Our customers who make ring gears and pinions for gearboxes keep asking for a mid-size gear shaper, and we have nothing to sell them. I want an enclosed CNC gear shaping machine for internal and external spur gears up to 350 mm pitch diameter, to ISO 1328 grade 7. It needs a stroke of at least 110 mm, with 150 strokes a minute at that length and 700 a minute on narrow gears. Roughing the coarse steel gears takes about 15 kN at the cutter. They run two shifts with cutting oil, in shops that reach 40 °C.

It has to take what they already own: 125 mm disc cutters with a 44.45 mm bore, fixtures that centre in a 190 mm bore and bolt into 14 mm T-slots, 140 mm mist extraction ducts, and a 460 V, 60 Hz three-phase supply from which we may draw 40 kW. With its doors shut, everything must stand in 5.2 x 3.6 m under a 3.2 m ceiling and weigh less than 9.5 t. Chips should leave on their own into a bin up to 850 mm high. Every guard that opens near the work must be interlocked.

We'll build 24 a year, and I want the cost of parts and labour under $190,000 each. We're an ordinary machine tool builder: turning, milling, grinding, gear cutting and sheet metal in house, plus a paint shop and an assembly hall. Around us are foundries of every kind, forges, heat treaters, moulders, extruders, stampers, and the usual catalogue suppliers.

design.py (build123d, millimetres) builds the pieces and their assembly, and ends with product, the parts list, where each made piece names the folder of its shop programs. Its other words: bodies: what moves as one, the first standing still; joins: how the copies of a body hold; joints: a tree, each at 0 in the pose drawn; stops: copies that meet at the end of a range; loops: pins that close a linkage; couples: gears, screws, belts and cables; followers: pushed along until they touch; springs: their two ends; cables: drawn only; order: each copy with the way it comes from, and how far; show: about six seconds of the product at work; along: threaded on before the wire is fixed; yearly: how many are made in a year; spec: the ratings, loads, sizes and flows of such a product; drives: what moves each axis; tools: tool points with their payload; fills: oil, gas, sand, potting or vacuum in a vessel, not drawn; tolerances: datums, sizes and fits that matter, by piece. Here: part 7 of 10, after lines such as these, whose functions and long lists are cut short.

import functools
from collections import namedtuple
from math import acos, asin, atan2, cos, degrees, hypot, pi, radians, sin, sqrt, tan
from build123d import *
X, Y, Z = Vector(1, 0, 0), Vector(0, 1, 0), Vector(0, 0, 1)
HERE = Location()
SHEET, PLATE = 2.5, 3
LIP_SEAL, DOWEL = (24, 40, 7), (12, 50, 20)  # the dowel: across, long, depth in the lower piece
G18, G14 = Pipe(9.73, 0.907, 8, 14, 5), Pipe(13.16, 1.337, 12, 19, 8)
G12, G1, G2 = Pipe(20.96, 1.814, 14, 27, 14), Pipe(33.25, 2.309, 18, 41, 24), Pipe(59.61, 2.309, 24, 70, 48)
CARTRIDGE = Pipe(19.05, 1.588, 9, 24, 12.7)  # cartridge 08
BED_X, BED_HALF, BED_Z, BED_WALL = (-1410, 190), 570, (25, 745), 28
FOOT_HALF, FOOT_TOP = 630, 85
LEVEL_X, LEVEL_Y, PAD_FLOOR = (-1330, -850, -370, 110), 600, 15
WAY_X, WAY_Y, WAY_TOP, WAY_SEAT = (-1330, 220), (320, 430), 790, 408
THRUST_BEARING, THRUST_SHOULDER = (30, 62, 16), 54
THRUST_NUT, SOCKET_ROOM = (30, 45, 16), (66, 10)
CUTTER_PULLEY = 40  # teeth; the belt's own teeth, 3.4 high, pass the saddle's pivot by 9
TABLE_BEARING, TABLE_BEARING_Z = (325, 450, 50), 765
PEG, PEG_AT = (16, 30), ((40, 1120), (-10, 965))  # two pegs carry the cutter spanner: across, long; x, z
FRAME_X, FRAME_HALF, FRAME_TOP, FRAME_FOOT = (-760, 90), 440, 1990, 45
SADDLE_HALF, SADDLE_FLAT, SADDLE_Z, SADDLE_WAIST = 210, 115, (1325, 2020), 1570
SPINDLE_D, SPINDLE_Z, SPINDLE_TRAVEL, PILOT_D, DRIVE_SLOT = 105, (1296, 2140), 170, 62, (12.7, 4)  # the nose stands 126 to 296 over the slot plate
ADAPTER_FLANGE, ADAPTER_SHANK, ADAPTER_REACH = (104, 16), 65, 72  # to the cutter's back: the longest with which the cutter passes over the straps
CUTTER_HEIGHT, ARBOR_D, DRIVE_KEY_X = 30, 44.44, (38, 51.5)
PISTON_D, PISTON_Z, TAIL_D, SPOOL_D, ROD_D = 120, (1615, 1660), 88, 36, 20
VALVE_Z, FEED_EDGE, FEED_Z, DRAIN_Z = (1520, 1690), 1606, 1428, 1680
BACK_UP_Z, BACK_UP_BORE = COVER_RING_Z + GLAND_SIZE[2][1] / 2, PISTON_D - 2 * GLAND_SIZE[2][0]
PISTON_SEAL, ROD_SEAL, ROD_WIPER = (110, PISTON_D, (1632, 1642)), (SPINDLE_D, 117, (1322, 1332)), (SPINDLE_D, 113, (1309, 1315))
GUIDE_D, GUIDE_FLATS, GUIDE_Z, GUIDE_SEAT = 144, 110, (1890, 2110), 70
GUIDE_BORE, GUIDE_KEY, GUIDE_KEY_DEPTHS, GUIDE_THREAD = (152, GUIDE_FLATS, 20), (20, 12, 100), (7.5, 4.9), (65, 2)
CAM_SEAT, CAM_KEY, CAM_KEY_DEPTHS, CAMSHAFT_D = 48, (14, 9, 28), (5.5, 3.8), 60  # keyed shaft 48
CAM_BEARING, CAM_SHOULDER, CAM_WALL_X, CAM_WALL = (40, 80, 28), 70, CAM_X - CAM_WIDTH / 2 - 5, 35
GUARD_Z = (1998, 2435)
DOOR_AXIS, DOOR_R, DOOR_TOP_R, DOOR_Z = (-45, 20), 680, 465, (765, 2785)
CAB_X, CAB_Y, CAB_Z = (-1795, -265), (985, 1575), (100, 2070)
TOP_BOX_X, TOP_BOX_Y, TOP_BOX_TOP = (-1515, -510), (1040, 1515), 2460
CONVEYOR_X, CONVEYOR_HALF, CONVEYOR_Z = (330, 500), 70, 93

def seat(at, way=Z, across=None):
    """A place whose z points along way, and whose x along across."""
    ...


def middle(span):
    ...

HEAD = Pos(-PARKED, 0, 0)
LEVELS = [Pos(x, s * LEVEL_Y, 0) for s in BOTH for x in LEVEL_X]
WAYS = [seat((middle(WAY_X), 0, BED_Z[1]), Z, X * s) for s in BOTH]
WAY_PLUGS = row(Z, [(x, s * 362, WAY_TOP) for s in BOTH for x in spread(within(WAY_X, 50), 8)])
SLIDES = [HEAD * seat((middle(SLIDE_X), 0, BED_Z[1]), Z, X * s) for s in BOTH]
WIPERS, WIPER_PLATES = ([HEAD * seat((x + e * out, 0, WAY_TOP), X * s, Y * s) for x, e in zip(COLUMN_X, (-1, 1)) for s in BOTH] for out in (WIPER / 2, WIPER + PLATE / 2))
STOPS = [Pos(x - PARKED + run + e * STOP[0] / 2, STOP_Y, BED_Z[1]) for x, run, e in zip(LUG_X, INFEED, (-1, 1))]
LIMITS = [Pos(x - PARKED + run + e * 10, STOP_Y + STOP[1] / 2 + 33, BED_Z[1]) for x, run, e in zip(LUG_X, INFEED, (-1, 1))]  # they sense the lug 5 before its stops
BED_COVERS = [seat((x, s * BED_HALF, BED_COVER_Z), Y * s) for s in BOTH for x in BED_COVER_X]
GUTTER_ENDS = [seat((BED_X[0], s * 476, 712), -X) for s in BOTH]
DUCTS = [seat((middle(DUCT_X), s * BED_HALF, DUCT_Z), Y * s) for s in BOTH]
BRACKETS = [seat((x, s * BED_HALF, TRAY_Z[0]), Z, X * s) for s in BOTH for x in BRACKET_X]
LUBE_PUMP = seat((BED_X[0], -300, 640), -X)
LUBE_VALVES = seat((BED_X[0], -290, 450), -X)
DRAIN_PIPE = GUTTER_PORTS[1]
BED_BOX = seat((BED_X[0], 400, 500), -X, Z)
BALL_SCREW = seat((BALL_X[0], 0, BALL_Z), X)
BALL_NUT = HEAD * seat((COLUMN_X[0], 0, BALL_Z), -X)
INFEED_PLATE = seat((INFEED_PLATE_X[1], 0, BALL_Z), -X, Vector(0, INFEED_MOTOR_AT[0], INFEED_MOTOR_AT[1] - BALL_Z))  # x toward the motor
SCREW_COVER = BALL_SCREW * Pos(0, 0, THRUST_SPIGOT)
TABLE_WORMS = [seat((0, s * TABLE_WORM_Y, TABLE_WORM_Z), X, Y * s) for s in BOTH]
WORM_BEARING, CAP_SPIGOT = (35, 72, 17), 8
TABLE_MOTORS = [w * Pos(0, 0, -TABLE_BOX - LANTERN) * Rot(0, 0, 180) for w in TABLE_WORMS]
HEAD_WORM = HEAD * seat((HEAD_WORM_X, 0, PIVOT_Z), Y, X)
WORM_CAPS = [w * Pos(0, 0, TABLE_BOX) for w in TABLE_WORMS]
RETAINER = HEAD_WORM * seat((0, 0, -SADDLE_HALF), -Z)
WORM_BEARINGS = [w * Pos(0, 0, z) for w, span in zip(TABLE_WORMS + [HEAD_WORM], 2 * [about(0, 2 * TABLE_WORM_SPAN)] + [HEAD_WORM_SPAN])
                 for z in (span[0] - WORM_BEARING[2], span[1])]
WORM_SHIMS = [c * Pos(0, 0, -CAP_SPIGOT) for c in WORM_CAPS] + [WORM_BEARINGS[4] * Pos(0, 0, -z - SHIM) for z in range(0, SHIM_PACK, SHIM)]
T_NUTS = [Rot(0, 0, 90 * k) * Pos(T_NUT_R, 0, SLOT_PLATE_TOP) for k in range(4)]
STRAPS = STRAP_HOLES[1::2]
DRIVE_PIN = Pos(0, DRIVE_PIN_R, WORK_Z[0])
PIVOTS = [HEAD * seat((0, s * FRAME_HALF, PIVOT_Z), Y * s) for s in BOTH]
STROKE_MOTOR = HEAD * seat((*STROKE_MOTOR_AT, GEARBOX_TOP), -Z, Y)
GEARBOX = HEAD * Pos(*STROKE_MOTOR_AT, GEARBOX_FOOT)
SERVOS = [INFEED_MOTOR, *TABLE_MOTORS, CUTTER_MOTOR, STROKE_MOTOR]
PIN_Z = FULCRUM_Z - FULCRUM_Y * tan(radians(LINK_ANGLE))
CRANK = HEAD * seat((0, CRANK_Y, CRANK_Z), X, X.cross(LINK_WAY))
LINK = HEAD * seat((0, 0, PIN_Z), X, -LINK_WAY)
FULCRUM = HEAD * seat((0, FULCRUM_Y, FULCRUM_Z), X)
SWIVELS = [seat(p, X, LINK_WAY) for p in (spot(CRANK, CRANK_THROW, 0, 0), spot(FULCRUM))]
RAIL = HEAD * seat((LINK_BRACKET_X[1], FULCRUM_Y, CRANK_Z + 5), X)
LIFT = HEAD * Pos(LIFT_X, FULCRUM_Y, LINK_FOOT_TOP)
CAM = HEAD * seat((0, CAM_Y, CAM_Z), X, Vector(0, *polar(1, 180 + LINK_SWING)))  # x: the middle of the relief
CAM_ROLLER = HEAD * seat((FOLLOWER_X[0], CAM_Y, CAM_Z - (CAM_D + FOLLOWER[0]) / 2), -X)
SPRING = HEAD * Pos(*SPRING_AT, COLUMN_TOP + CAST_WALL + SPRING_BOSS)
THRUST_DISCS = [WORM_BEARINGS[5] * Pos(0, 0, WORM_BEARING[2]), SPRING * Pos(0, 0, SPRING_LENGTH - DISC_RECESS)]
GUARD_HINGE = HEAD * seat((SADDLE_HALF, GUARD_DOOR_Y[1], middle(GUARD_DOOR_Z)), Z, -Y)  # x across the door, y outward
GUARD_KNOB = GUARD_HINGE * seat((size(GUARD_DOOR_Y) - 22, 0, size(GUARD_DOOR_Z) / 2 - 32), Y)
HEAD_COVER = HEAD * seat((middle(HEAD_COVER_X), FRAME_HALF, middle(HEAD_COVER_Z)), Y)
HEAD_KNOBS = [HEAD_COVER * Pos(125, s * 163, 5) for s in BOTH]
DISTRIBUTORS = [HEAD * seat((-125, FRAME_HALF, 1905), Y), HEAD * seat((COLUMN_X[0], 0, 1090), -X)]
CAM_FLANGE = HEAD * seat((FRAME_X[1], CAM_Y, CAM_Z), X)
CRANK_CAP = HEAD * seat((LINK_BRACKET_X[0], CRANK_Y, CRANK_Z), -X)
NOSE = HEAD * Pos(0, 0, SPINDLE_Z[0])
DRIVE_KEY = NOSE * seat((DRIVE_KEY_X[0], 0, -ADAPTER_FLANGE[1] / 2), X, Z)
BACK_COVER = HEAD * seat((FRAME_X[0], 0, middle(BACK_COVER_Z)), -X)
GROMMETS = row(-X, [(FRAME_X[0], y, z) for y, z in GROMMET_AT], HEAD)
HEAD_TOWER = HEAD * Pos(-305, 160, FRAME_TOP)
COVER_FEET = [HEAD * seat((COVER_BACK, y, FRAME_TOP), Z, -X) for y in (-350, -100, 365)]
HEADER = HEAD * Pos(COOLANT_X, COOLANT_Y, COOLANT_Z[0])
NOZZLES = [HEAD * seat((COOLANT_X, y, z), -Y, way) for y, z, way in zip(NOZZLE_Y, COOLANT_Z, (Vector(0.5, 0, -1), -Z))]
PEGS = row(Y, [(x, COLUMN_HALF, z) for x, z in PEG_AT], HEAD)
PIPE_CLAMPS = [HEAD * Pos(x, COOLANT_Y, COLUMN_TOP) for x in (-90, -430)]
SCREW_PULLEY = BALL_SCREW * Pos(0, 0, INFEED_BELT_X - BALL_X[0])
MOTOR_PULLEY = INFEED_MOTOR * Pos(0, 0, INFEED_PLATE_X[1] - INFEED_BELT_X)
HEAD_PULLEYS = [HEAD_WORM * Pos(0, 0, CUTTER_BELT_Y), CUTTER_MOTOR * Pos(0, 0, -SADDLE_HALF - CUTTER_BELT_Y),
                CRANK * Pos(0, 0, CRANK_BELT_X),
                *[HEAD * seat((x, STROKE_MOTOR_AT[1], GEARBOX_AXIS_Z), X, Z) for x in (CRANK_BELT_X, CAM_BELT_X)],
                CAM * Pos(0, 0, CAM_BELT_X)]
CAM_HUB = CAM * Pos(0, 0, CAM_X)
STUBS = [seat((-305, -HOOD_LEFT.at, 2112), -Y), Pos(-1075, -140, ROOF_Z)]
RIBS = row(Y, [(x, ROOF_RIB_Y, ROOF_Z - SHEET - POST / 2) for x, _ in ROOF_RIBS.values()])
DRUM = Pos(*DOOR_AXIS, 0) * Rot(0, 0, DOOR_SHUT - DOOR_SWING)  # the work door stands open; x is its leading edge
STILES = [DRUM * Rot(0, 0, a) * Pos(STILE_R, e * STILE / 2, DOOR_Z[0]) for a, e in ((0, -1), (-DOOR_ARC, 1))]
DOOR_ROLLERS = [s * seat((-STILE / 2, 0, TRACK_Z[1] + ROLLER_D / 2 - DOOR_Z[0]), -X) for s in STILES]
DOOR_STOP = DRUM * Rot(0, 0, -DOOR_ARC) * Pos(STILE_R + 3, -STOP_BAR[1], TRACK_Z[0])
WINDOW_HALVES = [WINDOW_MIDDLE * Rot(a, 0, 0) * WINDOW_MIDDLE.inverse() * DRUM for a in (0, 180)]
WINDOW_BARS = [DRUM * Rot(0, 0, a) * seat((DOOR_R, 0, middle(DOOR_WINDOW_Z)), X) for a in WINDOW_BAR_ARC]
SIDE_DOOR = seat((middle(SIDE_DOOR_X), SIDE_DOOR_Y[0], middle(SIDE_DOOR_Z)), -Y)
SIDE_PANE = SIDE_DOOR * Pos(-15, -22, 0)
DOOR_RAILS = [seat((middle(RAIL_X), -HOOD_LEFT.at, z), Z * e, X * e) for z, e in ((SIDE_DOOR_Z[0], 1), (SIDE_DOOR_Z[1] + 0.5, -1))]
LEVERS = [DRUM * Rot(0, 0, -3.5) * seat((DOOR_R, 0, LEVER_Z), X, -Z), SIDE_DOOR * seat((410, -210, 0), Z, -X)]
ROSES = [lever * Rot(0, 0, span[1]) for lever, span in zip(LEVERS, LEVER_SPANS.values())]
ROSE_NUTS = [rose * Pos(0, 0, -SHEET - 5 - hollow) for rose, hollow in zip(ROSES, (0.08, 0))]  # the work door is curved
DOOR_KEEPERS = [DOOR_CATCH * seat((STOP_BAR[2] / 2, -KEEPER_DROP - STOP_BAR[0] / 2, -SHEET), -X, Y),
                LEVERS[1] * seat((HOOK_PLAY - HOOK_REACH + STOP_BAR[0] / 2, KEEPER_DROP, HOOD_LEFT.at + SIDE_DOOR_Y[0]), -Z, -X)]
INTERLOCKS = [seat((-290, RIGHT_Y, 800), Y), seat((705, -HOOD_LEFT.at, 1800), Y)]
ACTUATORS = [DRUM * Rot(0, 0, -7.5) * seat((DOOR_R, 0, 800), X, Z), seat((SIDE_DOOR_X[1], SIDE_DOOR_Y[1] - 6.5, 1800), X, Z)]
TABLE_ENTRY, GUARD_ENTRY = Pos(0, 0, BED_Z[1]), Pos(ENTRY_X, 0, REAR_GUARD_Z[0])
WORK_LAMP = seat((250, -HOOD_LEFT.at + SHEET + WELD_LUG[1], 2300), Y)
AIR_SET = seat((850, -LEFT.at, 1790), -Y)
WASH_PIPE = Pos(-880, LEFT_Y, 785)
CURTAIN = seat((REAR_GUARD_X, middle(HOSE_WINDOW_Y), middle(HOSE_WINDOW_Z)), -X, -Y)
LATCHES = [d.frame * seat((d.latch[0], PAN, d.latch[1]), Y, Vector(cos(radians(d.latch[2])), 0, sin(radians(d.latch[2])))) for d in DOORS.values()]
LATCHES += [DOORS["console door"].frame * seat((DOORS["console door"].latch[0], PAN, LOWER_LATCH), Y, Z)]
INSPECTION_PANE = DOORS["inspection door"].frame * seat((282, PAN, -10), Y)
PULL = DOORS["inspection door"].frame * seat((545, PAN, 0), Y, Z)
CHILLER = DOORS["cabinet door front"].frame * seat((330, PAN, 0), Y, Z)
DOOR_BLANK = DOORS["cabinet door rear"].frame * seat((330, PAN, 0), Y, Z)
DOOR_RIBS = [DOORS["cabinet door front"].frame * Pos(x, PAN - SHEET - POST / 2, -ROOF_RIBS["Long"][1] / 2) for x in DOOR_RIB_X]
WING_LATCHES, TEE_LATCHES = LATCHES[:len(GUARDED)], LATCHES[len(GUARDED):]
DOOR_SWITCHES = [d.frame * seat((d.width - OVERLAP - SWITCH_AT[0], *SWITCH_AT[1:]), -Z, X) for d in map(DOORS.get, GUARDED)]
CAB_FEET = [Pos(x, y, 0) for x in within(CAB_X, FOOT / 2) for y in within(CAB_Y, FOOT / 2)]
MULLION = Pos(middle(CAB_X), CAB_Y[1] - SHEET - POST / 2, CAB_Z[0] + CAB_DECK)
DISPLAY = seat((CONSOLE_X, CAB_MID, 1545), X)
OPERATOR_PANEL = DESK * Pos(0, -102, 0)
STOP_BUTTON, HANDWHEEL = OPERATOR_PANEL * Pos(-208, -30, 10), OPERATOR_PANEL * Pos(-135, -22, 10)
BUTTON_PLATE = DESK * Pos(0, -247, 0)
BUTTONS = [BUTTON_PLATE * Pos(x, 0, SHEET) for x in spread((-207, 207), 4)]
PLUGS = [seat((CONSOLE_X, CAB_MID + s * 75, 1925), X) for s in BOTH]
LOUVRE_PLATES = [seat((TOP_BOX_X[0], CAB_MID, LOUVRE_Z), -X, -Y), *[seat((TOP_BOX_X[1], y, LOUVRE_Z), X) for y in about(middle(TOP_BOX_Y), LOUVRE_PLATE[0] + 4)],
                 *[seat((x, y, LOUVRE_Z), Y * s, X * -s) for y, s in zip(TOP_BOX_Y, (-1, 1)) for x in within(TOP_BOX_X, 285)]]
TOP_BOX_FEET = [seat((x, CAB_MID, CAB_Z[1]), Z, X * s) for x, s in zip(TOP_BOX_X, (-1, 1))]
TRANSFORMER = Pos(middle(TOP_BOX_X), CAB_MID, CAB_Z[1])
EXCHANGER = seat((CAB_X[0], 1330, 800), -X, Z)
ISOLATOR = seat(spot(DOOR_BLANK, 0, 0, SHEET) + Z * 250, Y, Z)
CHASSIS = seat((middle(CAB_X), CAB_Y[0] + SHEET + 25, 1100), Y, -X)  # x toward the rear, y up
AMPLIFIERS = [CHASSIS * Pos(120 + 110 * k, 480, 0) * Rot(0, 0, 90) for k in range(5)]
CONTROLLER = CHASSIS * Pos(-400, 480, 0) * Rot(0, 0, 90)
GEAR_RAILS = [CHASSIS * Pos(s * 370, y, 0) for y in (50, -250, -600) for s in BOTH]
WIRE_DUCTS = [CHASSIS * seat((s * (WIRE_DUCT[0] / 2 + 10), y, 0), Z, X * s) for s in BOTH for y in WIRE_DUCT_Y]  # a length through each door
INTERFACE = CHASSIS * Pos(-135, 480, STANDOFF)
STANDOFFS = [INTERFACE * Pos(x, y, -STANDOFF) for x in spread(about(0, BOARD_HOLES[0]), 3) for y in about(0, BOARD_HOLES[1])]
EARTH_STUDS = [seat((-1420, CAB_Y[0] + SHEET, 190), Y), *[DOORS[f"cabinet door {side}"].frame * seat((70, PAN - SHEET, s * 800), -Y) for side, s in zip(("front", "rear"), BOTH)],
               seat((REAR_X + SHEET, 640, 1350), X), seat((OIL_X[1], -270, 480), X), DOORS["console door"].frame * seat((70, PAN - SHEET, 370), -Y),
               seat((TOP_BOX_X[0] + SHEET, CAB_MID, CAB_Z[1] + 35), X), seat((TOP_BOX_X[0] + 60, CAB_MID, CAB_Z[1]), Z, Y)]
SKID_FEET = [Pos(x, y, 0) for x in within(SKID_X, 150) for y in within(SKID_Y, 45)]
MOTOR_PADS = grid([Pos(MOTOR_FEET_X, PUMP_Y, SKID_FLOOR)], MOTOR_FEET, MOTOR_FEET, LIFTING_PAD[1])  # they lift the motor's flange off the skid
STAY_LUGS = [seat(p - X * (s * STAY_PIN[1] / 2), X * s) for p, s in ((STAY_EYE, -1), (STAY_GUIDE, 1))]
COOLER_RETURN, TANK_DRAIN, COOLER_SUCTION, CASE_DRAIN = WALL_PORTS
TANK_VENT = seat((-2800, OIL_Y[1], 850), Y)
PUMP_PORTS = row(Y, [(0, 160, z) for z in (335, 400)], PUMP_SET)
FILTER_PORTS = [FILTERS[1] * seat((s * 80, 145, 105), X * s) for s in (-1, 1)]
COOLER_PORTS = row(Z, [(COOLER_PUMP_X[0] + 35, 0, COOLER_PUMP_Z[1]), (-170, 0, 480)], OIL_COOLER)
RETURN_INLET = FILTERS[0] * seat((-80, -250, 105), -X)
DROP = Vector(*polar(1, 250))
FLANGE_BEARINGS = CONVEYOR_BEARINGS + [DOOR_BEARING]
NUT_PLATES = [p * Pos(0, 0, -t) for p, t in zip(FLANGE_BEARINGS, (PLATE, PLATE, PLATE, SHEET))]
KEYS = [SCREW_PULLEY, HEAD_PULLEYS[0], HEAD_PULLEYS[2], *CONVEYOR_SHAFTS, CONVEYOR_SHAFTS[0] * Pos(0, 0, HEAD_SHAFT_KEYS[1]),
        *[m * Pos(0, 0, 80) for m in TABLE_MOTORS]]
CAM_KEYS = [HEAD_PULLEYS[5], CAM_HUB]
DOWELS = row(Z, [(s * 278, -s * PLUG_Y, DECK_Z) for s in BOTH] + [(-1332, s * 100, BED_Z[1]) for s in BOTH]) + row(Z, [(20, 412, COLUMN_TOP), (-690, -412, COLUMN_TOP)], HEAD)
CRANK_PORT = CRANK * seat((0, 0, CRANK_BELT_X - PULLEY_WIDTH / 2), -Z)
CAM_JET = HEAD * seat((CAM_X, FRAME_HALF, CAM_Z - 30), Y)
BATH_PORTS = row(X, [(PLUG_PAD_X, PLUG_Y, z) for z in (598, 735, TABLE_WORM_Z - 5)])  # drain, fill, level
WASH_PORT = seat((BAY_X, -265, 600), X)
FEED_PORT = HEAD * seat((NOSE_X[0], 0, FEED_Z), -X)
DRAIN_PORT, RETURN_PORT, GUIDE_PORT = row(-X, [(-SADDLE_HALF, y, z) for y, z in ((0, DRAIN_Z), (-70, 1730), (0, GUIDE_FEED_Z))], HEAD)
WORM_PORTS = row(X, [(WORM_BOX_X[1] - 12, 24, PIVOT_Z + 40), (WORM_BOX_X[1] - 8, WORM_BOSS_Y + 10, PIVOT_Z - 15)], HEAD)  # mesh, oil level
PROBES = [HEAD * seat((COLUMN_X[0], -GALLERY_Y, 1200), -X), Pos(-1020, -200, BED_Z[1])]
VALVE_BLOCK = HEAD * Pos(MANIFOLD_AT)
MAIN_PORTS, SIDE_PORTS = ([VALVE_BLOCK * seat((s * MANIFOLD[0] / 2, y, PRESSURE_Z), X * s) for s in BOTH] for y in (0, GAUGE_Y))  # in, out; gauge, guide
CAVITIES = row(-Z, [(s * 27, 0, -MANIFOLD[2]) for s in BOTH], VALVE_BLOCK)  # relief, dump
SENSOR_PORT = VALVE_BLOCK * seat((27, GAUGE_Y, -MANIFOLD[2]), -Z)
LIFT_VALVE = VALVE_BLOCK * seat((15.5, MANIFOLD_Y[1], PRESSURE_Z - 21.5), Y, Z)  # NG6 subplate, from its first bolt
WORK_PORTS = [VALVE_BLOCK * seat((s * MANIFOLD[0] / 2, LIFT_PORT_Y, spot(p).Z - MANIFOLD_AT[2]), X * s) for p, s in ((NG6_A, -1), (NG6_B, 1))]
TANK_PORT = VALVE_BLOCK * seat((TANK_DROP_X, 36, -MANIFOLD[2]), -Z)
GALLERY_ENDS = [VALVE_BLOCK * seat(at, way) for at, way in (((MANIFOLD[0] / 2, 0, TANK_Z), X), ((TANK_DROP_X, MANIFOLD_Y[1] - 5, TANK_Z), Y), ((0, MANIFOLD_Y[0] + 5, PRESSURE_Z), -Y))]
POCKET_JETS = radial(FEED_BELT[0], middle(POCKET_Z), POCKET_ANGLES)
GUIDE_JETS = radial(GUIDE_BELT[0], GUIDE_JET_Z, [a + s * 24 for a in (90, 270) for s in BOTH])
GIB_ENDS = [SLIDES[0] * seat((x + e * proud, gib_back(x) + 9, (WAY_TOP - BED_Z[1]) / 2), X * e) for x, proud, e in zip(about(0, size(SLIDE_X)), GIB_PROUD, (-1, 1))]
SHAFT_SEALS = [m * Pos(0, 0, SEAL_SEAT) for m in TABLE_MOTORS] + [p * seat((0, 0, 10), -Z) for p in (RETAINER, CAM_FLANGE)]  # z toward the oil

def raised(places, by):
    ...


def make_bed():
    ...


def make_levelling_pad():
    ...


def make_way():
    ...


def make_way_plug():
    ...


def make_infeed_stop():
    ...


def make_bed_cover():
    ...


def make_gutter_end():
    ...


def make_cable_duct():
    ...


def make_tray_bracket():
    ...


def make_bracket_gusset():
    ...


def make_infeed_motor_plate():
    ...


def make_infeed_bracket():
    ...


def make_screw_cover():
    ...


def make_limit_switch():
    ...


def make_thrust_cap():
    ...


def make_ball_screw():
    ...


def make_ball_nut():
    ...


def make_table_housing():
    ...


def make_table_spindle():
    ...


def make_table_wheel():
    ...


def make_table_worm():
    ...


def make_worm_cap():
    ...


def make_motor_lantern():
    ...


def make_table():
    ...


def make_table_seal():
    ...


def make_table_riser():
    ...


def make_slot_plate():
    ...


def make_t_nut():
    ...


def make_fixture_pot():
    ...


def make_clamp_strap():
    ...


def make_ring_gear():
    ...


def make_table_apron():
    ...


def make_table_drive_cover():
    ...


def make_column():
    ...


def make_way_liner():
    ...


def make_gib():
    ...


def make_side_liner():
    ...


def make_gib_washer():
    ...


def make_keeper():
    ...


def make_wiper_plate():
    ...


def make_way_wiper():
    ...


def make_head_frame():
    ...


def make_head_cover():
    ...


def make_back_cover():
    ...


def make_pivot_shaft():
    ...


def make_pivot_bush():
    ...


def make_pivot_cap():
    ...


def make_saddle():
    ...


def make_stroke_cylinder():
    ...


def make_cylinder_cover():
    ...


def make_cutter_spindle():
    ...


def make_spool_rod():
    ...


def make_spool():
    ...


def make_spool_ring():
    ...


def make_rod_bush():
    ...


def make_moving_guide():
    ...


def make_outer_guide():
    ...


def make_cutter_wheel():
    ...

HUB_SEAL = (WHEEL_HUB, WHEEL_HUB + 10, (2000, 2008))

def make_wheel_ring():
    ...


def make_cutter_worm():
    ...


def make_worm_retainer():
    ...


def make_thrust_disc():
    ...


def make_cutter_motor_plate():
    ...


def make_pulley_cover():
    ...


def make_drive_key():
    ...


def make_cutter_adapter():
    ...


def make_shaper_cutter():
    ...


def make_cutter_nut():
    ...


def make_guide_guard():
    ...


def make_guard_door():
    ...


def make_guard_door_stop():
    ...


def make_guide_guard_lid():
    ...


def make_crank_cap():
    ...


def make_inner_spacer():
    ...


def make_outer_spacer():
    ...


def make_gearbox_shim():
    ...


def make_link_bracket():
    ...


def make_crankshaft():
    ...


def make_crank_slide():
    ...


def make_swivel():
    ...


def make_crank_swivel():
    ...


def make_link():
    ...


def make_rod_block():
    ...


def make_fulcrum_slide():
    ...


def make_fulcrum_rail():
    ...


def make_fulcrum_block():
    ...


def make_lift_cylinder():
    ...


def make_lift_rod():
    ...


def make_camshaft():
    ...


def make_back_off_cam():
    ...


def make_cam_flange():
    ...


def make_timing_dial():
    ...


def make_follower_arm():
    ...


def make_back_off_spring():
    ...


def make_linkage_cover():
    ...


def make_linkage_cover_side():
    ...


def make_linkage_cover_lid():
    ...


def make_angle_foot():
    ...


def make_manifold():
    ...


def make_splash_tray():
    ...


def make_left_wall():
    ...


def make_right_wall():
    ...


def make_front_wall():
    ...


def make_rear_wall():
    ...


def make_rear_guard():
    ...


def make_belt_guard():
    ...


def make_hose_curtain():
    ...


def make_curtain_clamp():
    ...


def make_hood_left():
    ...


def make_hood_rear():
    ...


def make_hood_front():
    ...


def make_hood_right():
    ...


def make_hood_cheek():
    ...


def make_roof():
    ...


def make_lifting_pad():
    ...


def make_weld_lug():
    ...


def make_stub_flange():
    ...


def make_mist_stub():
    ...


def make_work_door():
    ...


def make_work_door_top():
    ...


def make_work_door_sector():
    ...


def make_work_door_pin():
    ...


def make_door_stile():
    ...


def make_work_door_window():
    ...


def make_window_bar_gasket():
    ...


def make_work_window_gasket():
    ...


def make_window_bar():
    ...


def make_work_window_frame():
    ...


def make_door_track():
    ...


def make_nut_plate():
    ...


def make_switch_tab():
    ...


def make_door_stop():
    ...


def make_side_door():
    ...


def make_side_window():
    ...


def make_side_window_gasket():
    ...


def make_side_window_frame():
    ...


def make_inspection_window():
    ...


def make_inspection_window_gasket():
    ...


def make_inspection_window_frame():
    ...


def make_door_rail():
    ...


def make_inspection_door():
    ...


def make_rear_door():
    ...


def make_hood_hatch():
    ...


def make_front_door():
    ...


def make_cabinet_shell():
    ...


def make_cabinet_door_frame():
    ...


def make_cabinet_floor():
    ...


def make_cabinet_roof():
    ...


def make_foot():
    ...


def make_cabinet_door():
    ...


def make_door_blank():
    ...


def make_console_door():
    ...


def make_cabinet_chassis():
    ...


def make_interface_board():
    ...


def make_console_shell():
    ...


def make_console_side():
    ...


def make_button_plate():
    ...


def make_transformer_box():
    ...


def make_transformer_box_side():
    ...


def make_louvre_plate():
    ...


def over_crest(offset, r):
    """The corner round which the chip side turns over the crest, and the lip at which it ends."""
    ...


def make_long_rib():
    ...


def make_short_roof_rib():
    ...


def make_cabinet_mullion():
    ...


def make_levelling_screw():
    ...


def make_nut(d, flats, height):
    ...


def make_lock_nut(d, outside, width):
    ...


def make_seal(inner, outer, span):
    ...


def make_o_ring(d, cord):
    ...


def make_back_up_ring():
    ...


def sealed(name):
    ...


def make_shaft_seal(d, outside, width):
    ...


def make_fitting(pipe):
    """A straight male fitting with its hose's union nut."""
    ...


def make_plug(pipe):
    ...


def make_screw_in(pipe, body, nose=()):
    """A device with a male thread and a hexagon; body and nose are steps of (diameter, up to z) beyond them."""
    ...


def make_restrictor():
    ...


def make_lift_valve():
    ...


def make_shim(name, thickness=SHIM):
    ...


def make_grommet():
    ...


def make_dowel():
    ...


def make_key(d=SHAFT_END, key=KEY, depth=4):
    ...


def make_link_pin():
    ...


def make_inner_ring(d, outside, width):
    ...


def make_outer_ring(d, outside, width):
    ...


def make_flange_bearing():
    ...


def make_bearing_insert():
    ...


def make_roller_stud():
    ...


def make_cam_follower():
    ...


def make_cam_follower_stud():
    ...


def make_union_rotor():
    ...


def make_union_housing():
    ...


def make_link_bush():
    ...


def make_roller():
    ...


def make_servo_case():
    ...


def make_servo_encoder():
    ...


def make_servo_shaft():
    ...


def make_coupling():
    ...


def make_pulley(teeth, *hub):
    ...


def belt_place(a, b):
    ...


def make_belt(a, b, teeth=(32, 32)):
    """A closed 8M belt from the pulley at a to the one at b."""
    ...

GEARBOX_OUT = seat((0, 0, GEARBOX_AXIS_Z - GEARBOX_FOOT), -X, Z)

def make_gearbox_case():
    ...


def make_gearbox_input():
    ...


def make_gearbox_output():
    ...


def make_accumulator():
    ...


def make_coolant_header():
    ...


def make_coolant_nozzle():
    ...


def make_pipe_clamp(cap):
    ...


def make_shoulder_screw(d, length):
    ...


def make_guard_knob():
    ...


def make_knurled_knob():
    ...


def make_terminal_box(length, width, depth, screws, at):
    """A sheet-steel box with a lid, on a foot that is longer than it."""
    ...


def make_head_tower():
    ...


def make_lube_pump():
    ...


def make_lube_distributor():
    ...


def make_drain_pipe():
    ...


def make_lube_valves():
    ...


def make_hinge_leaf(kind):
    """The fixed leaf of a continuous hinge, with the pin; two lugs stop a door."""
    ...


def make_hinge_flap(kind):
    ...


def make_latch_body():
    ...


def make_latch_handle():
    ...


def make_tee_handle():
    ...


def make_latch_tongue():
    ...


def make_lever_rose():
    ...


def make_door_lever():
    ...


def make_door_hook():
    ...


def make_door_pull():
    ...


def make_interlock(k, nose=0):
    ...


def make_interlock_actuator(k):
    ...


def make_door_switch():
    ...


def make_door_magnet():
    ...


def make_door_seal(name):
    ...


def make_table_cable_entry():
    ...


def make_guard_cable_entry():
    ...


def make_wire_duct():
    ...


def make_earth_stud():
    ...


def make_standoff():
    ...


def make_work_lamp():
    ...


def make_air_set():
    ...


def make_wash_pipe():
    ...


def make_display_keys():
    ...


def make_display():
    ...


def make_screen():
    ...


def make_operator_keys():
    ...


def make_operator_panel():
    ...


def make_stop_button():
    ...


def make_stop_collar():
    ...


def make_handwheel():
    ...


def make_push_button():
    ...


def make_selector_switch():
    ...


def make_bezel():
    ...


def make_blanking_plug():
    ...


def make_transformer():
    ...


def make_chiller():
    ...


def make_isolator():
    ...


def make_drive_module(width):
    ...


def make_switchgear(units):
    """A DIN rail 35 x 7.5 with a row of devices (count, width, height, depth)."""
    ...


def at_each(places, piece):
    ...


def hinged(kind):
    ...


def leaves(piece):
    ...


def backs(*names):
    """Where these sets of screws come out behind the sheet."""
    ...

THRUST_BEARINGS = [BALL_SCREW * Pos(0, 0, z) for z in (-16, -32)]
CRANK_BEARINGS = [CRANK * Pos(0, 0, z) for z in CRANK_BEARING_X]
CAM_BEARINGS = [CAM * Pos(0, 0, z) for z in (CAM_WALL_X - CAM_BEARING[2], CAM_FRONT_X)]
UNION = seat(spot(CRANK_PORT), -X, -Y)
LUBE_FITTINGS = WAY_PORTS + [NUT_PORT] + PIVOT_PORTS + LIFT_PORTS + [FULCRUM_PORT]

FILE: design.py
OIL_FITTINGS = [GUIDE_PORT, SIDE_PORTS[1], *WORK_PORTS, TANK_VENT, RETURN_PORT, TANK_PORT]
FEED_FITTINGS = [FEED_PORT, *MAIN_PORTS, WASH_PORT, *PUMP_PORTS, *FILTER_PORTS, *COOLER_PORTS, COOLER_RETURN, COOLER_SUCTION, CASE_DRAIN]
CARTRIDGE_NOSE = [(14, 20), (CARTRIDGE.bore - 0.05, 28)]
BELTS = [(SCREW_PULLEY, MOTOR_PULLEY), HEAD_PULLEYS[0:2], HEAD_PULLEYS[2:4], HEAD_PULLEYS[4:6]]
CUTTER = NOSE * Pos(0, 0, -ADAPTER_REACH - CUTTER_HEIGHT)
LIP = over_crest(CONVEYOR_HALF, 0)[1]
CHIP_CHUTE = seat((middle(CONVEYOR_X), LIP.X, LIP.Y), (0, DROP.X, DROP.Y), X)

if __name__ == "__main__":
    assembly = Compound(children=[
        HERE * make_bed(),  # Bed-1
        *at_each(LEVELS, make_levelling_pad()),  # Levelling pad
        *at_each([p * Pos(0, 0, PAD_FLOOR + 100) for p in LEVELS], make_levelling_screw()),  # Levelling screw
        *at_each([p * Pos(0, 0, FOOT_TOP) for p in LEVELS], make_nut(24, 36, 21.5)),  # Levelling nut
        *at_each(WAYS, make_way()),  # Way
        *at_each(WAY_PLUGS, make_way_plug()),  # Way plug
        *at_each(STOPS, make_infeed_stop()),  # Infeed stop
        *at_each(BED_COVERS, make_bed_cover()),  # Bed cover
        *at_each(GUTTER_ENDS, make_gutter_end()),  # Gutter end
        *at_each(DUCTS, make_cable_duct()),  # Cable duct
        *at_each(BRACKETS, make_tray_bracket()),  # Tray bracket
        *at_each(BRACKETS, make_bracket_gusset()),  # Bracket gusset
        LUBE_PUMP * make_lube_pump(),  # Lube pump-1
        LUBE_VALVES * make_lube_valves(),  # Lube valves-1
        DRAIN_PIPE * make_drain_pipe(),  # Drain pipe-1
        BED_BOX * make_terminal_box(300, 300, 130, "Bed box screw", BED_BOX),  # Bed terminal box-1

        HERE * make_infeed_bracket(),  # Infeed bracket-1
        BALL_SCREW * make_thrust_cap(),  # Thrust cap-1

        INFEED_PLATE * make_infeed_motor_plate(),  # Infeed motor plate-1
        SCREW_COVER * make_screw_cover(),  # Screw cover-1
        *at_each(LIMITS, make_limit_switch()),  # Limit switch
        *at_each(raised(DOWELS + [DRIVE_PIN], -DOWEL[2]), make_dowel()),  # Dowel
        *at_each(PROBES, make_screw_in(G18, [(12, 40)], [(4.8, 30)])),  # Temperature probe
        BALL_SCREW * make_ball_screw(),  # Ball screw-1
        BALL_NUT * make_ball_nut(),  # Ball nut-1
        *at_each(THRUST_BEARINGS + CRANK_BEARINGS, make_inner_ring(*THRUST_BEARING)),  # Thrust bearing inner
        *at_each(THRUST_BEARINGS + CRANK_BEARINGS, make_outer_ring(*THRUST_BEARING)),  # Thrust bearing outer
        *at_each(raised([THRUST_BEARINGS[1], CRANK_BEARINGS[1]], -THRUST_NUT[2]), make_lock_nut(*THRUST_NUT)),  # Thrust nut
        SCREW_PULLEY * make_pulley(48),  # Screw pulley-1
        MOTOR_PULLEY * make_pulley(24),  # Motor pulley-1
        belt_place(*BELTS[0]) * make_belt(*BELTS[0], (48, 24)),  # Infeed belt-1
        *at_each(SERVOS, make_servo_case()),  # Servo case
        *at_each(SERVOS, make_servo_encoder()),  # Servo encoder
        *at_each(SERVOS, make_servo_shaft()),  # Servo shaft
        *at_each(KEYS, make_key()),  # Key

        HERE * make_table_housing(),  # Table housing-1
        HERE * make_table_spindle(),  # Table spindle-1
        HERE * make_table_wheel(),  # Table wheel-1
        Pos(0, 0, TABLE_BEARING_Z) * make_inner_ring(*TABLE_BEARING),  # Table bearing inner-1
        Pos(0, 0, TABLE_BEARING_Z) * make_outer_ring(*TABLE_BEARING),  # Table bearing outer-1
        *at_each(TABLE_WORMS, make_table_worm()),  # Table worm
        *at_each(WORM_BEARINGS, make_inner_ring(*WORM_BEARING)),  # Worm bearing inner
        *at_each(WORM_BEARINGS, make_outer_ring(*WORM_BEARING)),  # Worm bearing outer
        *at_each(WORM_SHIMS, make_shim("Worm shim")),  # Worm shim
        *at_each(WORM_CAPS, make_worm_cap()),  # Worm cap
        *at_each(TABLE_MOTORS, make_motor_lantern()),  # Motor lantern
        *at_each(TABLE_MOTORS, make_coupling()),  # Coupling
        *at_each(SHAFT_SEALS, make_shaft_seal(*LIP_SEAL)),  # Shaft seal
        *sealed("Cap O ring"),  # Cap O ring
        *at_each(BATH_PORTS[:2] + WORM_PORTS[:1], make_plug(G12)),  # Oil plug
        BATH_PORTS[2] * make_screw_in(G12, [(22, 11)]),  # Oil window-1
        HERE * make_table(),  # Table-1
        HERE * make_table_seal(),  # Table seal-1
        HERE * make_table_apron(),  # Table apron-1
        HERE * make_table_drive_cover(),  # Table drive cover-1
        TABLE_ENTRY * make_table_cable_entry(),  # Table cable entry-1
        HERE * make_table_riser(),  # Table riser-1
        HERE * make_slot_plate(),  # Slot plate-1
        *at_each(T_NUTS, make_t_nut()),  # T nut
        HERE * make_fixture_pot(),  # Fixture pot-1
        HERE * make_ring_gear(),  # Ring gear-1
        *at_each(STRAPS, make_clamp_strap()),  # Clamp strap

        HEAD * make_column(),  # Column-1
        *at_each([p * Pos(0, 0, WAY_TOP - BED_Z[1]) for p in SLIDES], make_way_liner()),  # Way liner
        SLIDES[0] * make_gib(),  # Gib-1
        SLIDES[1] * make_side_liner(),  # Side liner-1
        *at_each(GIB_ENDS, make_gib_washer()),  # Gib washer
        *at_each(SLIDES, make_keeper()),  # Keeper
        *at_each(WIPERS, make_way_wiper()),  # Way wiper
        *at_each(WIPER_PLATES, make_wiper_plate()),  # Wiper plate
        HEAD * make_head_frame(),  # Head frame-1
        HEAD_COVER * make_head_cover(),  # Head cover-1
        *at_each(HEAD_KNOBS, make_knurled_knob()),  # Knurled knob
        BACK_COVER * make_back_cover(),  # Back cover-1
        *at_each(GROMMETS, make_grommet()),  # Grommet
        *at_each(PIVOTS, make_pivot_shaft()),  # Pivot shaft
        *at_each([p * Pos(0, 0, SADDLE_HALF - FRAME_HALF) for p in PIVOTS], make_pivot_bush()),  # Pivot bush
        *at_each(PIVOTS, make_pivot_cap()),  # Pivot cap
        *at_each(raised(PIVOTS, SADDLE_HALF - FRAME_HALF), make_shim("Pivot shim")),  # Pivot shim
        HEAD * make_saddle(),  # Saddle-1
        HEAD * make_stroke_cylinder(),  # Stroke cylinder-1
        HEAD * make_cylinder_cover(),  # Cylinder cover-1
        HEAD * make_cutter_spindle(),  # Cutter spindle-1
        HEAD * make_spool(),  # Spool-1
        HEAD * make_spool_rod(),  # Spool rod-1
        HEAD * Pos(0, 0, VALVE_Z[0]) * make_spool_ring(),  # Spool ring-1
        HEAD * Pos(0, 0, VALVE_Z[0] - 11) * make_lock_nut(20, 32, 6),  # Spool nut-1
        HEAD * make_seal(*PISTON_SEAL),  # Piston seal-1
        HEAD * make_seal(*ROD_SEAL),  # Rod seal-1
        HEAD * make_seal(*ROD_WIPER),  # Rod wiper-1
        HEAD * make_seal(*HUB_SEAL),  # Hub seal-1
        *sealed("Cylinder O ring"),  # Cylinder O ring
        *sealed("Cover O ring"),  # Cover O ring
        HEAD * Pos(0, 0, BACK_UP_Z) * make_back_up_ring(),  # Back up ring-1
        *sealed("Wheel O ring"),  # Wheel O ring
        *sealed("Guide O ring"),  # Guide O ring
        *sealed("Adapter O ring"),  # Adapter O ring
        HEAD * Pos(0, 0, SPINDLE_Z[1] - 4) * make_o_ring(ROD_D - 1, 3),  # Rod O ring-1
        *at_each(POCKET_JETS + GUIDE_JETS, make_restrictor()),  # Restrictor
        HEAD * Pos(0, 0, middle(GUIDE_Z)) * make_key(GUIDE_SEAT, GUIDE_KEY, GUIDE_KEY_DEPTHS[0]),  # Guide key-1
        DRIVE_KEY * make_drive_key(),  # Drive key-1
        HEAD * Pos(0, 0, SPINDLE_Z[1]) * make_rod_bush(),  # Rod bush-1
        HEAD * Pos(0, 0, GUIDE_Z[0]) * make_moving_guide(),  # Moving guide-1
        HEAD * Pos(0, 0, GUIDE_Z[1]) * make_lock_nut(65, 85, 12),  # Guide nut-1
        HEAD * make_outer_guide(),  # Outer guide-1
        HEAD * make_cutter_wheel(),  # Cutter wheel-1
        HEAD * make_wheel_ring(),  # Wheel ring-1
        HEAD_WORM * make_cutter_worm(),  # Cutter worm-1
        RETAINER * make_worm_retainer(),  # Worm retainer-1
        *at_each(THRUST_DISCS, make_thrust_disc()),  # Thrust disc
        HEAD * make_cutter_motor_plate(),  # Cutter motor plate-1
        HEAD * make_pulley_cover(),  # Pulley cover-1
        *at_each(HEAD_PULLEYS[:2], make_pulley(CUTTER_PULLEY)),  # Cutter pulley
        *at_each(HEAD_PULLEYS[2:5], make_pulley(32)),  # Head pulley
        HEAD_PULLEYS[5] * make_pulley(32, CAM_SEAT, CAM_KEY, CAM_KEY_DEPTHS[1]),  # Cam pulley-1
        belt_place(*BELTS[1]) * make_belt(*BELTS[1], (CUTTER_PULLEY, CUTTER_PULLEY)),  # Cutter belt-1
        belt_place(*BELTS[2]) * make_belt(*BELTS[2]),  # Crank belt-1
        belt_place(*BELTS[3]) * make_belt(*BELTS[3]),  # Cam belt-1
        NOSE * make_cutter_adapter(),  # Cutter adapter-1
        CUTTER * make_shaper_cutter(),  # Shaper cutter-1
        CUTTER * Pos(0, 0, 18) * make_cutter_nut(),  # Cutter nut-1
        HEAD * make_guide_guard(),  # Guide guard-1
        HEAD * Pos(0, 0, GUARD_Z[1]) * make_guide_guard_lid(),  # Guide guard lid-1
        GUARD_HINGE * make_guard_door(),  # Guard door-1
        GUARD_HINGE * make_guard_door_stop(),  # Guard door stop-1
        GUARD_HINGE * make_hinge_leaf("Guard"),  # Guard hinge leaf-1
        GUARD_HINGE * make_hinge_flap("Guard"),  # Guard hinge flap-1
        GUARD_KNOB * make_guard_knob(),  # Guard knob-1
        *at_each(PEGS, make_shoulder_screw(*PEG)),  # Spanner peg
        GEARBOX * make_gearbox_case(),  # Gearbox case-1
        GEARBOX * make_gearbox_shim(),  # Gearbox shim-1
        STROKE_MOTOR * make_gearbox_input(),  # Gearbox input-1
        GEARBOX * GEARBOX_OUT * make_gearbox_output(),  # Gearbox output-1
        HEAD * make_link_bracket(),  # Link bracket-1
        CRANK * make_crankshaft(),  # Crankshaft-1
        CRANK * make_crank_slide(),  # Crank slide-1
        CRANK * make_inner_spacer(),  # Inner spacer-1
        CRANK * make_outer_spacer(),  # Outer spacer-1
        CRANK_CAP * make_crank_cap(),  # Crank cap-1
        SWIVELS[0] * make_crank_swivel(),  # Crank swivel-1
        SWIVELS[1] * make_swivel(),  # Swivel-1
        CRANK_PORT * make_union_rotor(),  # Union rotor-1
        UNION * make_union_housing(),  # Union housing-1
        LINK * make_link_bush(),  # Link bush-1
        LINK * make_link(),  # Link-1
        LINK * Pos(0, 0, -16) * make_link_pin(),  # Link pin-1
        HEAD * Pos(0, 0, PIN_Z) * make_rod_block(),  # Rod block-1
        FULCRUM * make_fulcrum_slide(),  # Fulcrum slide-1
        RAIL * make_fulcrum_rail(),  # Fulcrum rail-1
        FULCRUM * make_fulcrum_block(),  # Fulcrum block-1
        LIFT * make_lift_cylinder(),  # Lift cylinder-1
        LIFT * make_lift_rod(),  # Lift rod-1
        CAM * make_camshaft(),  # Camshaft-1
        CAM_HUB * make_back_off_cam(),  # Back off cam-1
        *at_each(CAM_KEYS, make_key(CAM_SEAT, CAM_KEY, CAM_KEY_DEPTHS[0])),  # Cam key
        *at_each(CAM_BEARINGS, make_inner_ring(*CAM_BEARING)),  # Cam bearing inner
        *at_each(CAM_BEARINGS, make_outer_ring(*CAM_BEARING)),  # Cam bearing outer
        CAM_FLANGE * make_cam_flange(),  # Cam flange-1
        CAM * make_timing_dial(),  # Timing dial-1
        HEAD * make_follower_arm(),  # Follower arm-1
        *at_each(DOOR_ROLLERS, make_roller_stud()),  # Roller stud
        *at_each(DOOR_ROLLERS, make_roller()),  # Roller
        SPRING * make_back_off_spring(),  # Back off spring-1
        CAM_ROLLER * make_cam_follower_stud(),  # Cam follower stud-1
        CAM_ROLLER * make_cam_follower(),  # Cam follower-1
        CAM_JET * make_screw_in(G18, [(10, 22)], [(6, 110)]),  # Cam oil jet-1
        HEAD * make_linkage_cover(),  # Linkage cover-1
        HEAD * make_linkage_cover_side(),  # Linkage cover side-1
        HEAD * Pos(0, 0, GUARD_Z[1]) * make_linkage_cover_lid(),  # Linkage cover lid-1
        *at_each(COVER_FEET + TOP_BOX_FEET, make_angle_foot()),  # Angle foot
        HEAD_TOWER * make_head_tower(),  # Head terminal box-1
        *at_each(DISTRIBUTORS, make_lube_distributor()),  # Lube distributor
        VALVE_BLOCK * make_manifold(),  # Manifold-1
        VALVE_BLOCK * make_accumulator(),  # Accumulator-1
        CAVITIES[0] * make_screw_in(CARTRIDGE, [(20, 36), (10, 48)], CARTRIDGE_NOSE),  # Relief valve-1
        CAVITIES[1] * make_screw_in(CARTRIDGE, [(13, 11), (36, 52), (16, 62)], CARTRIDGE_NOSE),  # Dump valve-1
        LIFT_VALVE * make_lift_valve(),  # Lift valve-1
        SIDE_PORTS[0] * make_screw_in(G14, [(14, 16), (63, 42), (68, 48)]),  # Pressure gauge-1
        SENSOR_PORT * make_screw_in(G14, [(22, 50), (12, 62)]),  # Pressure transducer-1
        *at_each(WORM_PORTS[1:] + GALLERY_ENDS, make_plug(G14)),  # Gallery plug
        *at_each(LUBE_FITTINGS, make_fitting(G18)),  # Lube fitting
        *at_each(OIL_FITTINGS, make_fitting(G14)),  # Oil fitting
        *at_each(FEED_FITTINGS, make_fitting(G1)),  # Feed fitting
        *at_each([DRAIN_PORT, RETURN_INLET], make_fitting(G2)),  # Drain fitting
        HEADER * make_coolant_header(),  # Coolant header-1
        *at_each(NOZZLES, make_coolant_nozzle()),  # Coolant nozzle
        *at_each(PIPE_CLAMPS, make_pipe_clamp(False)),  # Pipe clamp
        *at_each(PIPE_CLAMPS, make_pipe_clamp(True)),  # Pipe clamp cap

        HERE * make_splash_tray(),  # Splash tray-1
        HERE * make_left_wall(),  # Left wall-1
        HERE * make_right_wall(),  # Right wall-1
        HERE * make_front_wall(),  # Front wall-1
        HERE * make_rear_wall(),  # Rear wall-1
        HERE * make_rear_guard(),  # Rear guard-1
        HERE * make_belt_guard(),  # Belt guard-1
        CURTAIN * make_hose_curtain(),  # Hose curtain-1
        CURTAIN * make_curtain_clamp(),  # Curtain clamp-1
        GUARD_ENTRY * make_guard_cable_entry(),  # Guard cable entry-1
        HERE * make_hood_left(),  # Hood left-1
        HERE * make_hood_rear(),  # Hood rear-1
        HERE * make_hood_front(),  # Hood front-1
        HERE * make_hood_right(),  # Hood right-1
        HERE * make_hood_cheek(),  # Hood cheek-1
        HERE * make_roof(),  # Roof-1
        *at_each(RIBS[:1] + DOOR_RIBS, make_long_rib()),  # Long rib
        RIBS[1] * make_short_roof_rib(),  # Short roof rib-1
        *at_each(STUBS, make_stub_flange()),  # Stub flange
        *at_each(STUBS, make_mist_stub()),  # Mist stub
        DRUM * make_work_door(),  # Work door-1
        DRUM * make_work_door_top(),  # Work door top-1
        DRUM * make_work_door_sector(),  # Work door sector-1
        DRUM * Pos(0, 0, DOOR_Z[1]) * make_work_door_pin(),  # Work door pin-1
        DRUM * make_work_door_window(),  # Work door window-1
        *at_each(WINDOW_HALVES, make_work_window_gasket()),  # Work window gasket
        *at_each(WINDOW_HALVES, make_work_window_frame()),  # Work window frame
        *at_each(WINDOW_BARS, make_window_bar_gasket()),  # Window bar gasket
        *at_each(WINDOW_BARS, make_window_bar()),  # Window bar
        *at_each(STILES, make_door_stile()),  # Door stile
        DRUM * make_door_track(),  # Door track-1
        *at_each([DOOR_STOP] + DOOR_KEEPERS, make_door_stop()),  # Door stop
        *at_each(FLANGE_BEARINGS, make_flange_bearing()),  # Flange bearing
        *at_each(FLANGE_BEARINGS, make_bearing_insert()),  # Bearing insert
        *at_each(NUT_PLATES, make_nut_plate()),  # Nut plate
        *at_each(backs("Roof plug") + MOTOR_PADS, make_lifting_pad()),  # Lifting pad
        SIDE_DOOR * make_side_door(),  # Side door-1
        SIDE_PANE * make_side_window(),  # Side window-1
        SIDE_PANE * make_side_window_gasket(),  # Side window gasket-1
        SIDE_PANE * make_side_window_frame(),  # Side window frame-1
        *at_each(DOOR_RAILS, make_door_rail()),  # Door rail
        *at_each(ROSES, make_lever_rose()),  # Lever rose
        *at_each(LEVERS, make_door_lever()),  # Door lever
        *at_each(LEVERS, make_door_hook()),  # Door hook
        *at_each(leaves("Inspection door"), make_inspection_door()),  # Inspection door
        *at_each(leaves("Inspection door"), make_door_seal("inspection door")),  # Inspection door seal
        INSPECTION_PANE * make_inspection_window(),  # Inspection window-1
        INSPECTION_PANE * make_inspection_window_gasket(),  # Inspection window gasket-1
        INSPECTION_PANE * make_inspection_window_frame(),  # Inspection window frame-1
        PULL * make_door_pull(),  # Door pull-1
        *at_each(leaves("Rear door"), make_rear_door()),  # Rear door
        *at_each(leaves("Rear door"), make_door_seal("rear door left")),  # Rear door seal
        *at_each(leaves("Hood hatch"), make_hood_hatch()),  # Hood hatch
        *at_each(leaves("Hood hatch"), make_door_seal("hood hatch left")),  # Hood hatch seal
        *at_each(leaves("Front door"), make_front_door()),  # Front door
        *at_each(leaves("Front door"), make_door_seal("front door")),  # Front door seal
        *at_each(hinged("Short"), make_hinge_leaf("Short")),  # Short hinge leaf
        *at_each(hinged("Short"), make_hinge_flap("Short")),  # Short hinge flap
        *at_each(hinged("Long"), make_hinge_leaf("Long")),  # Long hinge leaf
        *at_each(hinged("Long"), make_hinge_flap("Long")),  # Long hinge flap
        *at_each(LATCHES, make_latch_body()),  # Latch body
        *at_each(WING_LATCHES, make_latch_handle()),  # Latch handle
        *at_each(LATCHES, make_latch_tongue()),  # Latch tongue
        *at_each(raised(LATCHES, -SHEET - 5) + ROSE_NUTS, make_nut(16, 22, 5)),  # Latch nut
        *at_each(TEE_LATCHES, make_tee_handle()),  # Tee handle
        INTERLOCKS[0] * make_interlock(0, 50),  # Work door interlock-1
        INTERLOCKS[1] * make_interlock(1),  # Side door interlock-1
        ACTUATORS[0] * make_interlock_actuator(0),  # Work door actuator-1
        ACTUATORS[1] * make_interlock_actuator(1),  # Side door actuator-1
        *at_each(DOOR_SWITCHES, make_switch_tab()),  # Switch tab
        *at_each(DOOR_SWITCHES, make_door_switch()),  # Door interlock switch
        *at_each(DOOR_SWITCHES, make_door_magnet()),  # Door interlock magnet
        *at_each(backs("Lamp screw") + STAY_LUGS, make_weld_lug()),  # Weld lug
        WORK_LAMP * make_work_lamp(),  # Work lamp-1
        AIR_SET * make_air_set(),  # Air set-1
        WASH_PIPE * make_wash_pipe(),  # Wash pipe-1

        HERE * make_cabinet_shell(),  # Cabinet shell-1
        HERE * make_cabinet_door_frame(),  # Cabinet door frame-1
        MULLION * make_cabinet_mullion(),  # Cabinet mullion-1
        HERE * make_cabinet_floor(),  # Cabinet floor-1
        HERE * make_cabinet_roof(),  # Cabinet roof-1

        *at_each(CAB_FEET + SKID_FEET, make_foot()),  # Foot
        *at_each(leaves("Cabinet door"), make_cabinet_door()),  # Cabinet door
        *at_each(leaves("Cabinet door"), make_door_seal("cabinet door front")),  # Cabinet door seal
        *at_each(hinged("Cabinet"), make_hinge_leaf("Cabinet")),  # Cabinet hinge leaf
        *at_each(hinged("Cabinet"), make_hinge_flap("Cabinet")),  # Cabinet hinge flap
        *at_each(leaves("Console door"), make_console_door()),  # Console door
        *at_each(leaves("Console door"), make_door_seal("console door")),  # Console door seal
        CHILLER * make_chiller(),  # Chiller-1
        DOOR_BLANK * make_door_blank(),  # Door blank-1
        EXCHANGER * make_terminal_box(660, 340, 110, "Exchanger screw", EXCHANGER),  # Heat exchanger-1
        ISOLATOR * make_isolator(),  # Isolator-1
        CHASSIS * make_cabinet_chassis(),  # Cabinet chassis-1
        *at_each(AMPLIFIERS, make_drive_module(90)),  # Servo amplifier
        CONTROLLER * make_drive_module(340),  # Controller-1
        GEAR_RAILS[0] * make_switchgear([(1, 110, 160, 100), (5, 47, 95, 90), (6, 20, 85, 75)]),  # Power switchgear-1
        GEAR_RAILS[1] * make_switchgear([(3, 75, 125, 130), (5, 47, 80, 95)]),  # Contactor row-1
        GEAR_RAILS[2] * make_switchgear([(1, 125, 125, 130), (2, 47, 100, 120), (12, 18, 80, 70)]),  # Control switchgear-1
        GEAR_RAILS[3] * make_switchgear([(4, 120, 110, 70)]),  # Input output row-1
        *at_each(GEAR_RAILS[4:], make_switchgear([(3, 60, 70, 60), (3, 100, 50, 48)])),  # Terminal row
        *at_each(WIRE_DUCTS, make_wire_duct()),  # Wire duct
        INTERFACE * make_interface_board(),  # Interface board-1
        *at_each(STANDOFFS, make_standoff()),  # Standoff
        *at_each(EARTH_STUDS, make_earth_stud()),  # Earth stud
        HERE * make_console_shell(),  # Console shell-1
        *at_each([Pos(0, y, 0) for y in (CAB_Y[0], CAB_Y[1] - SHEET)], make_console_side()),  # Console side
        DISPLAY * make_display(),  # Display-1
        DISPLAY * make_screen(),  # Screen-1
        DISPLAY * make_display_keys(),  # Display keys-1
        OPERATOR_PANEL * make_operator_panel(),  # Operator panel-1
        OPERATOR_PANEL * make_operator_keys(),  # Operator keys-1
        STOP_BUTTON * make_stop_button(),  # Emergency stop button-1
        STOP_BUTTON * make_stop_collar(),  # Emergency stop collar-1
        HANDWHEEL * make_handwheel(),  # Pulse handwheel-1
        BUTTON_PLATE * make_button_plate(),  # Button plate-1
        *at_each(BUTTONS[::3], make_push_button()),  # Push button
        *at_each(BUTTONS, make_bezel()),  # Bezel
        *at_each(BUTTONS[1:3], make_selector_switch()),  # Selector switch
        *at_each(PLUGS, make_blanking_plug()),  # Blanking plug
        *at_each([p * Pos(0, 0, -SHEET - 6) for p in BUTTONS + PLUGS], make_nut(22, 28, 6)),  # Button nut
        HERE * make_transformer_box(),  # Transformer box-1
        *at_each([Pos(0, y, 0) for y in (TOP_BOX_Y[0], TOP_BOX_Y[1] - SHEET)], make_transformer_box_side()),  # Transformer box side
        *at_each(LOUVRE_PLATES, make_louvre_plate()),  # Louvre plate
        TRANSFORMER * make_transformer(),  # Transformer-1
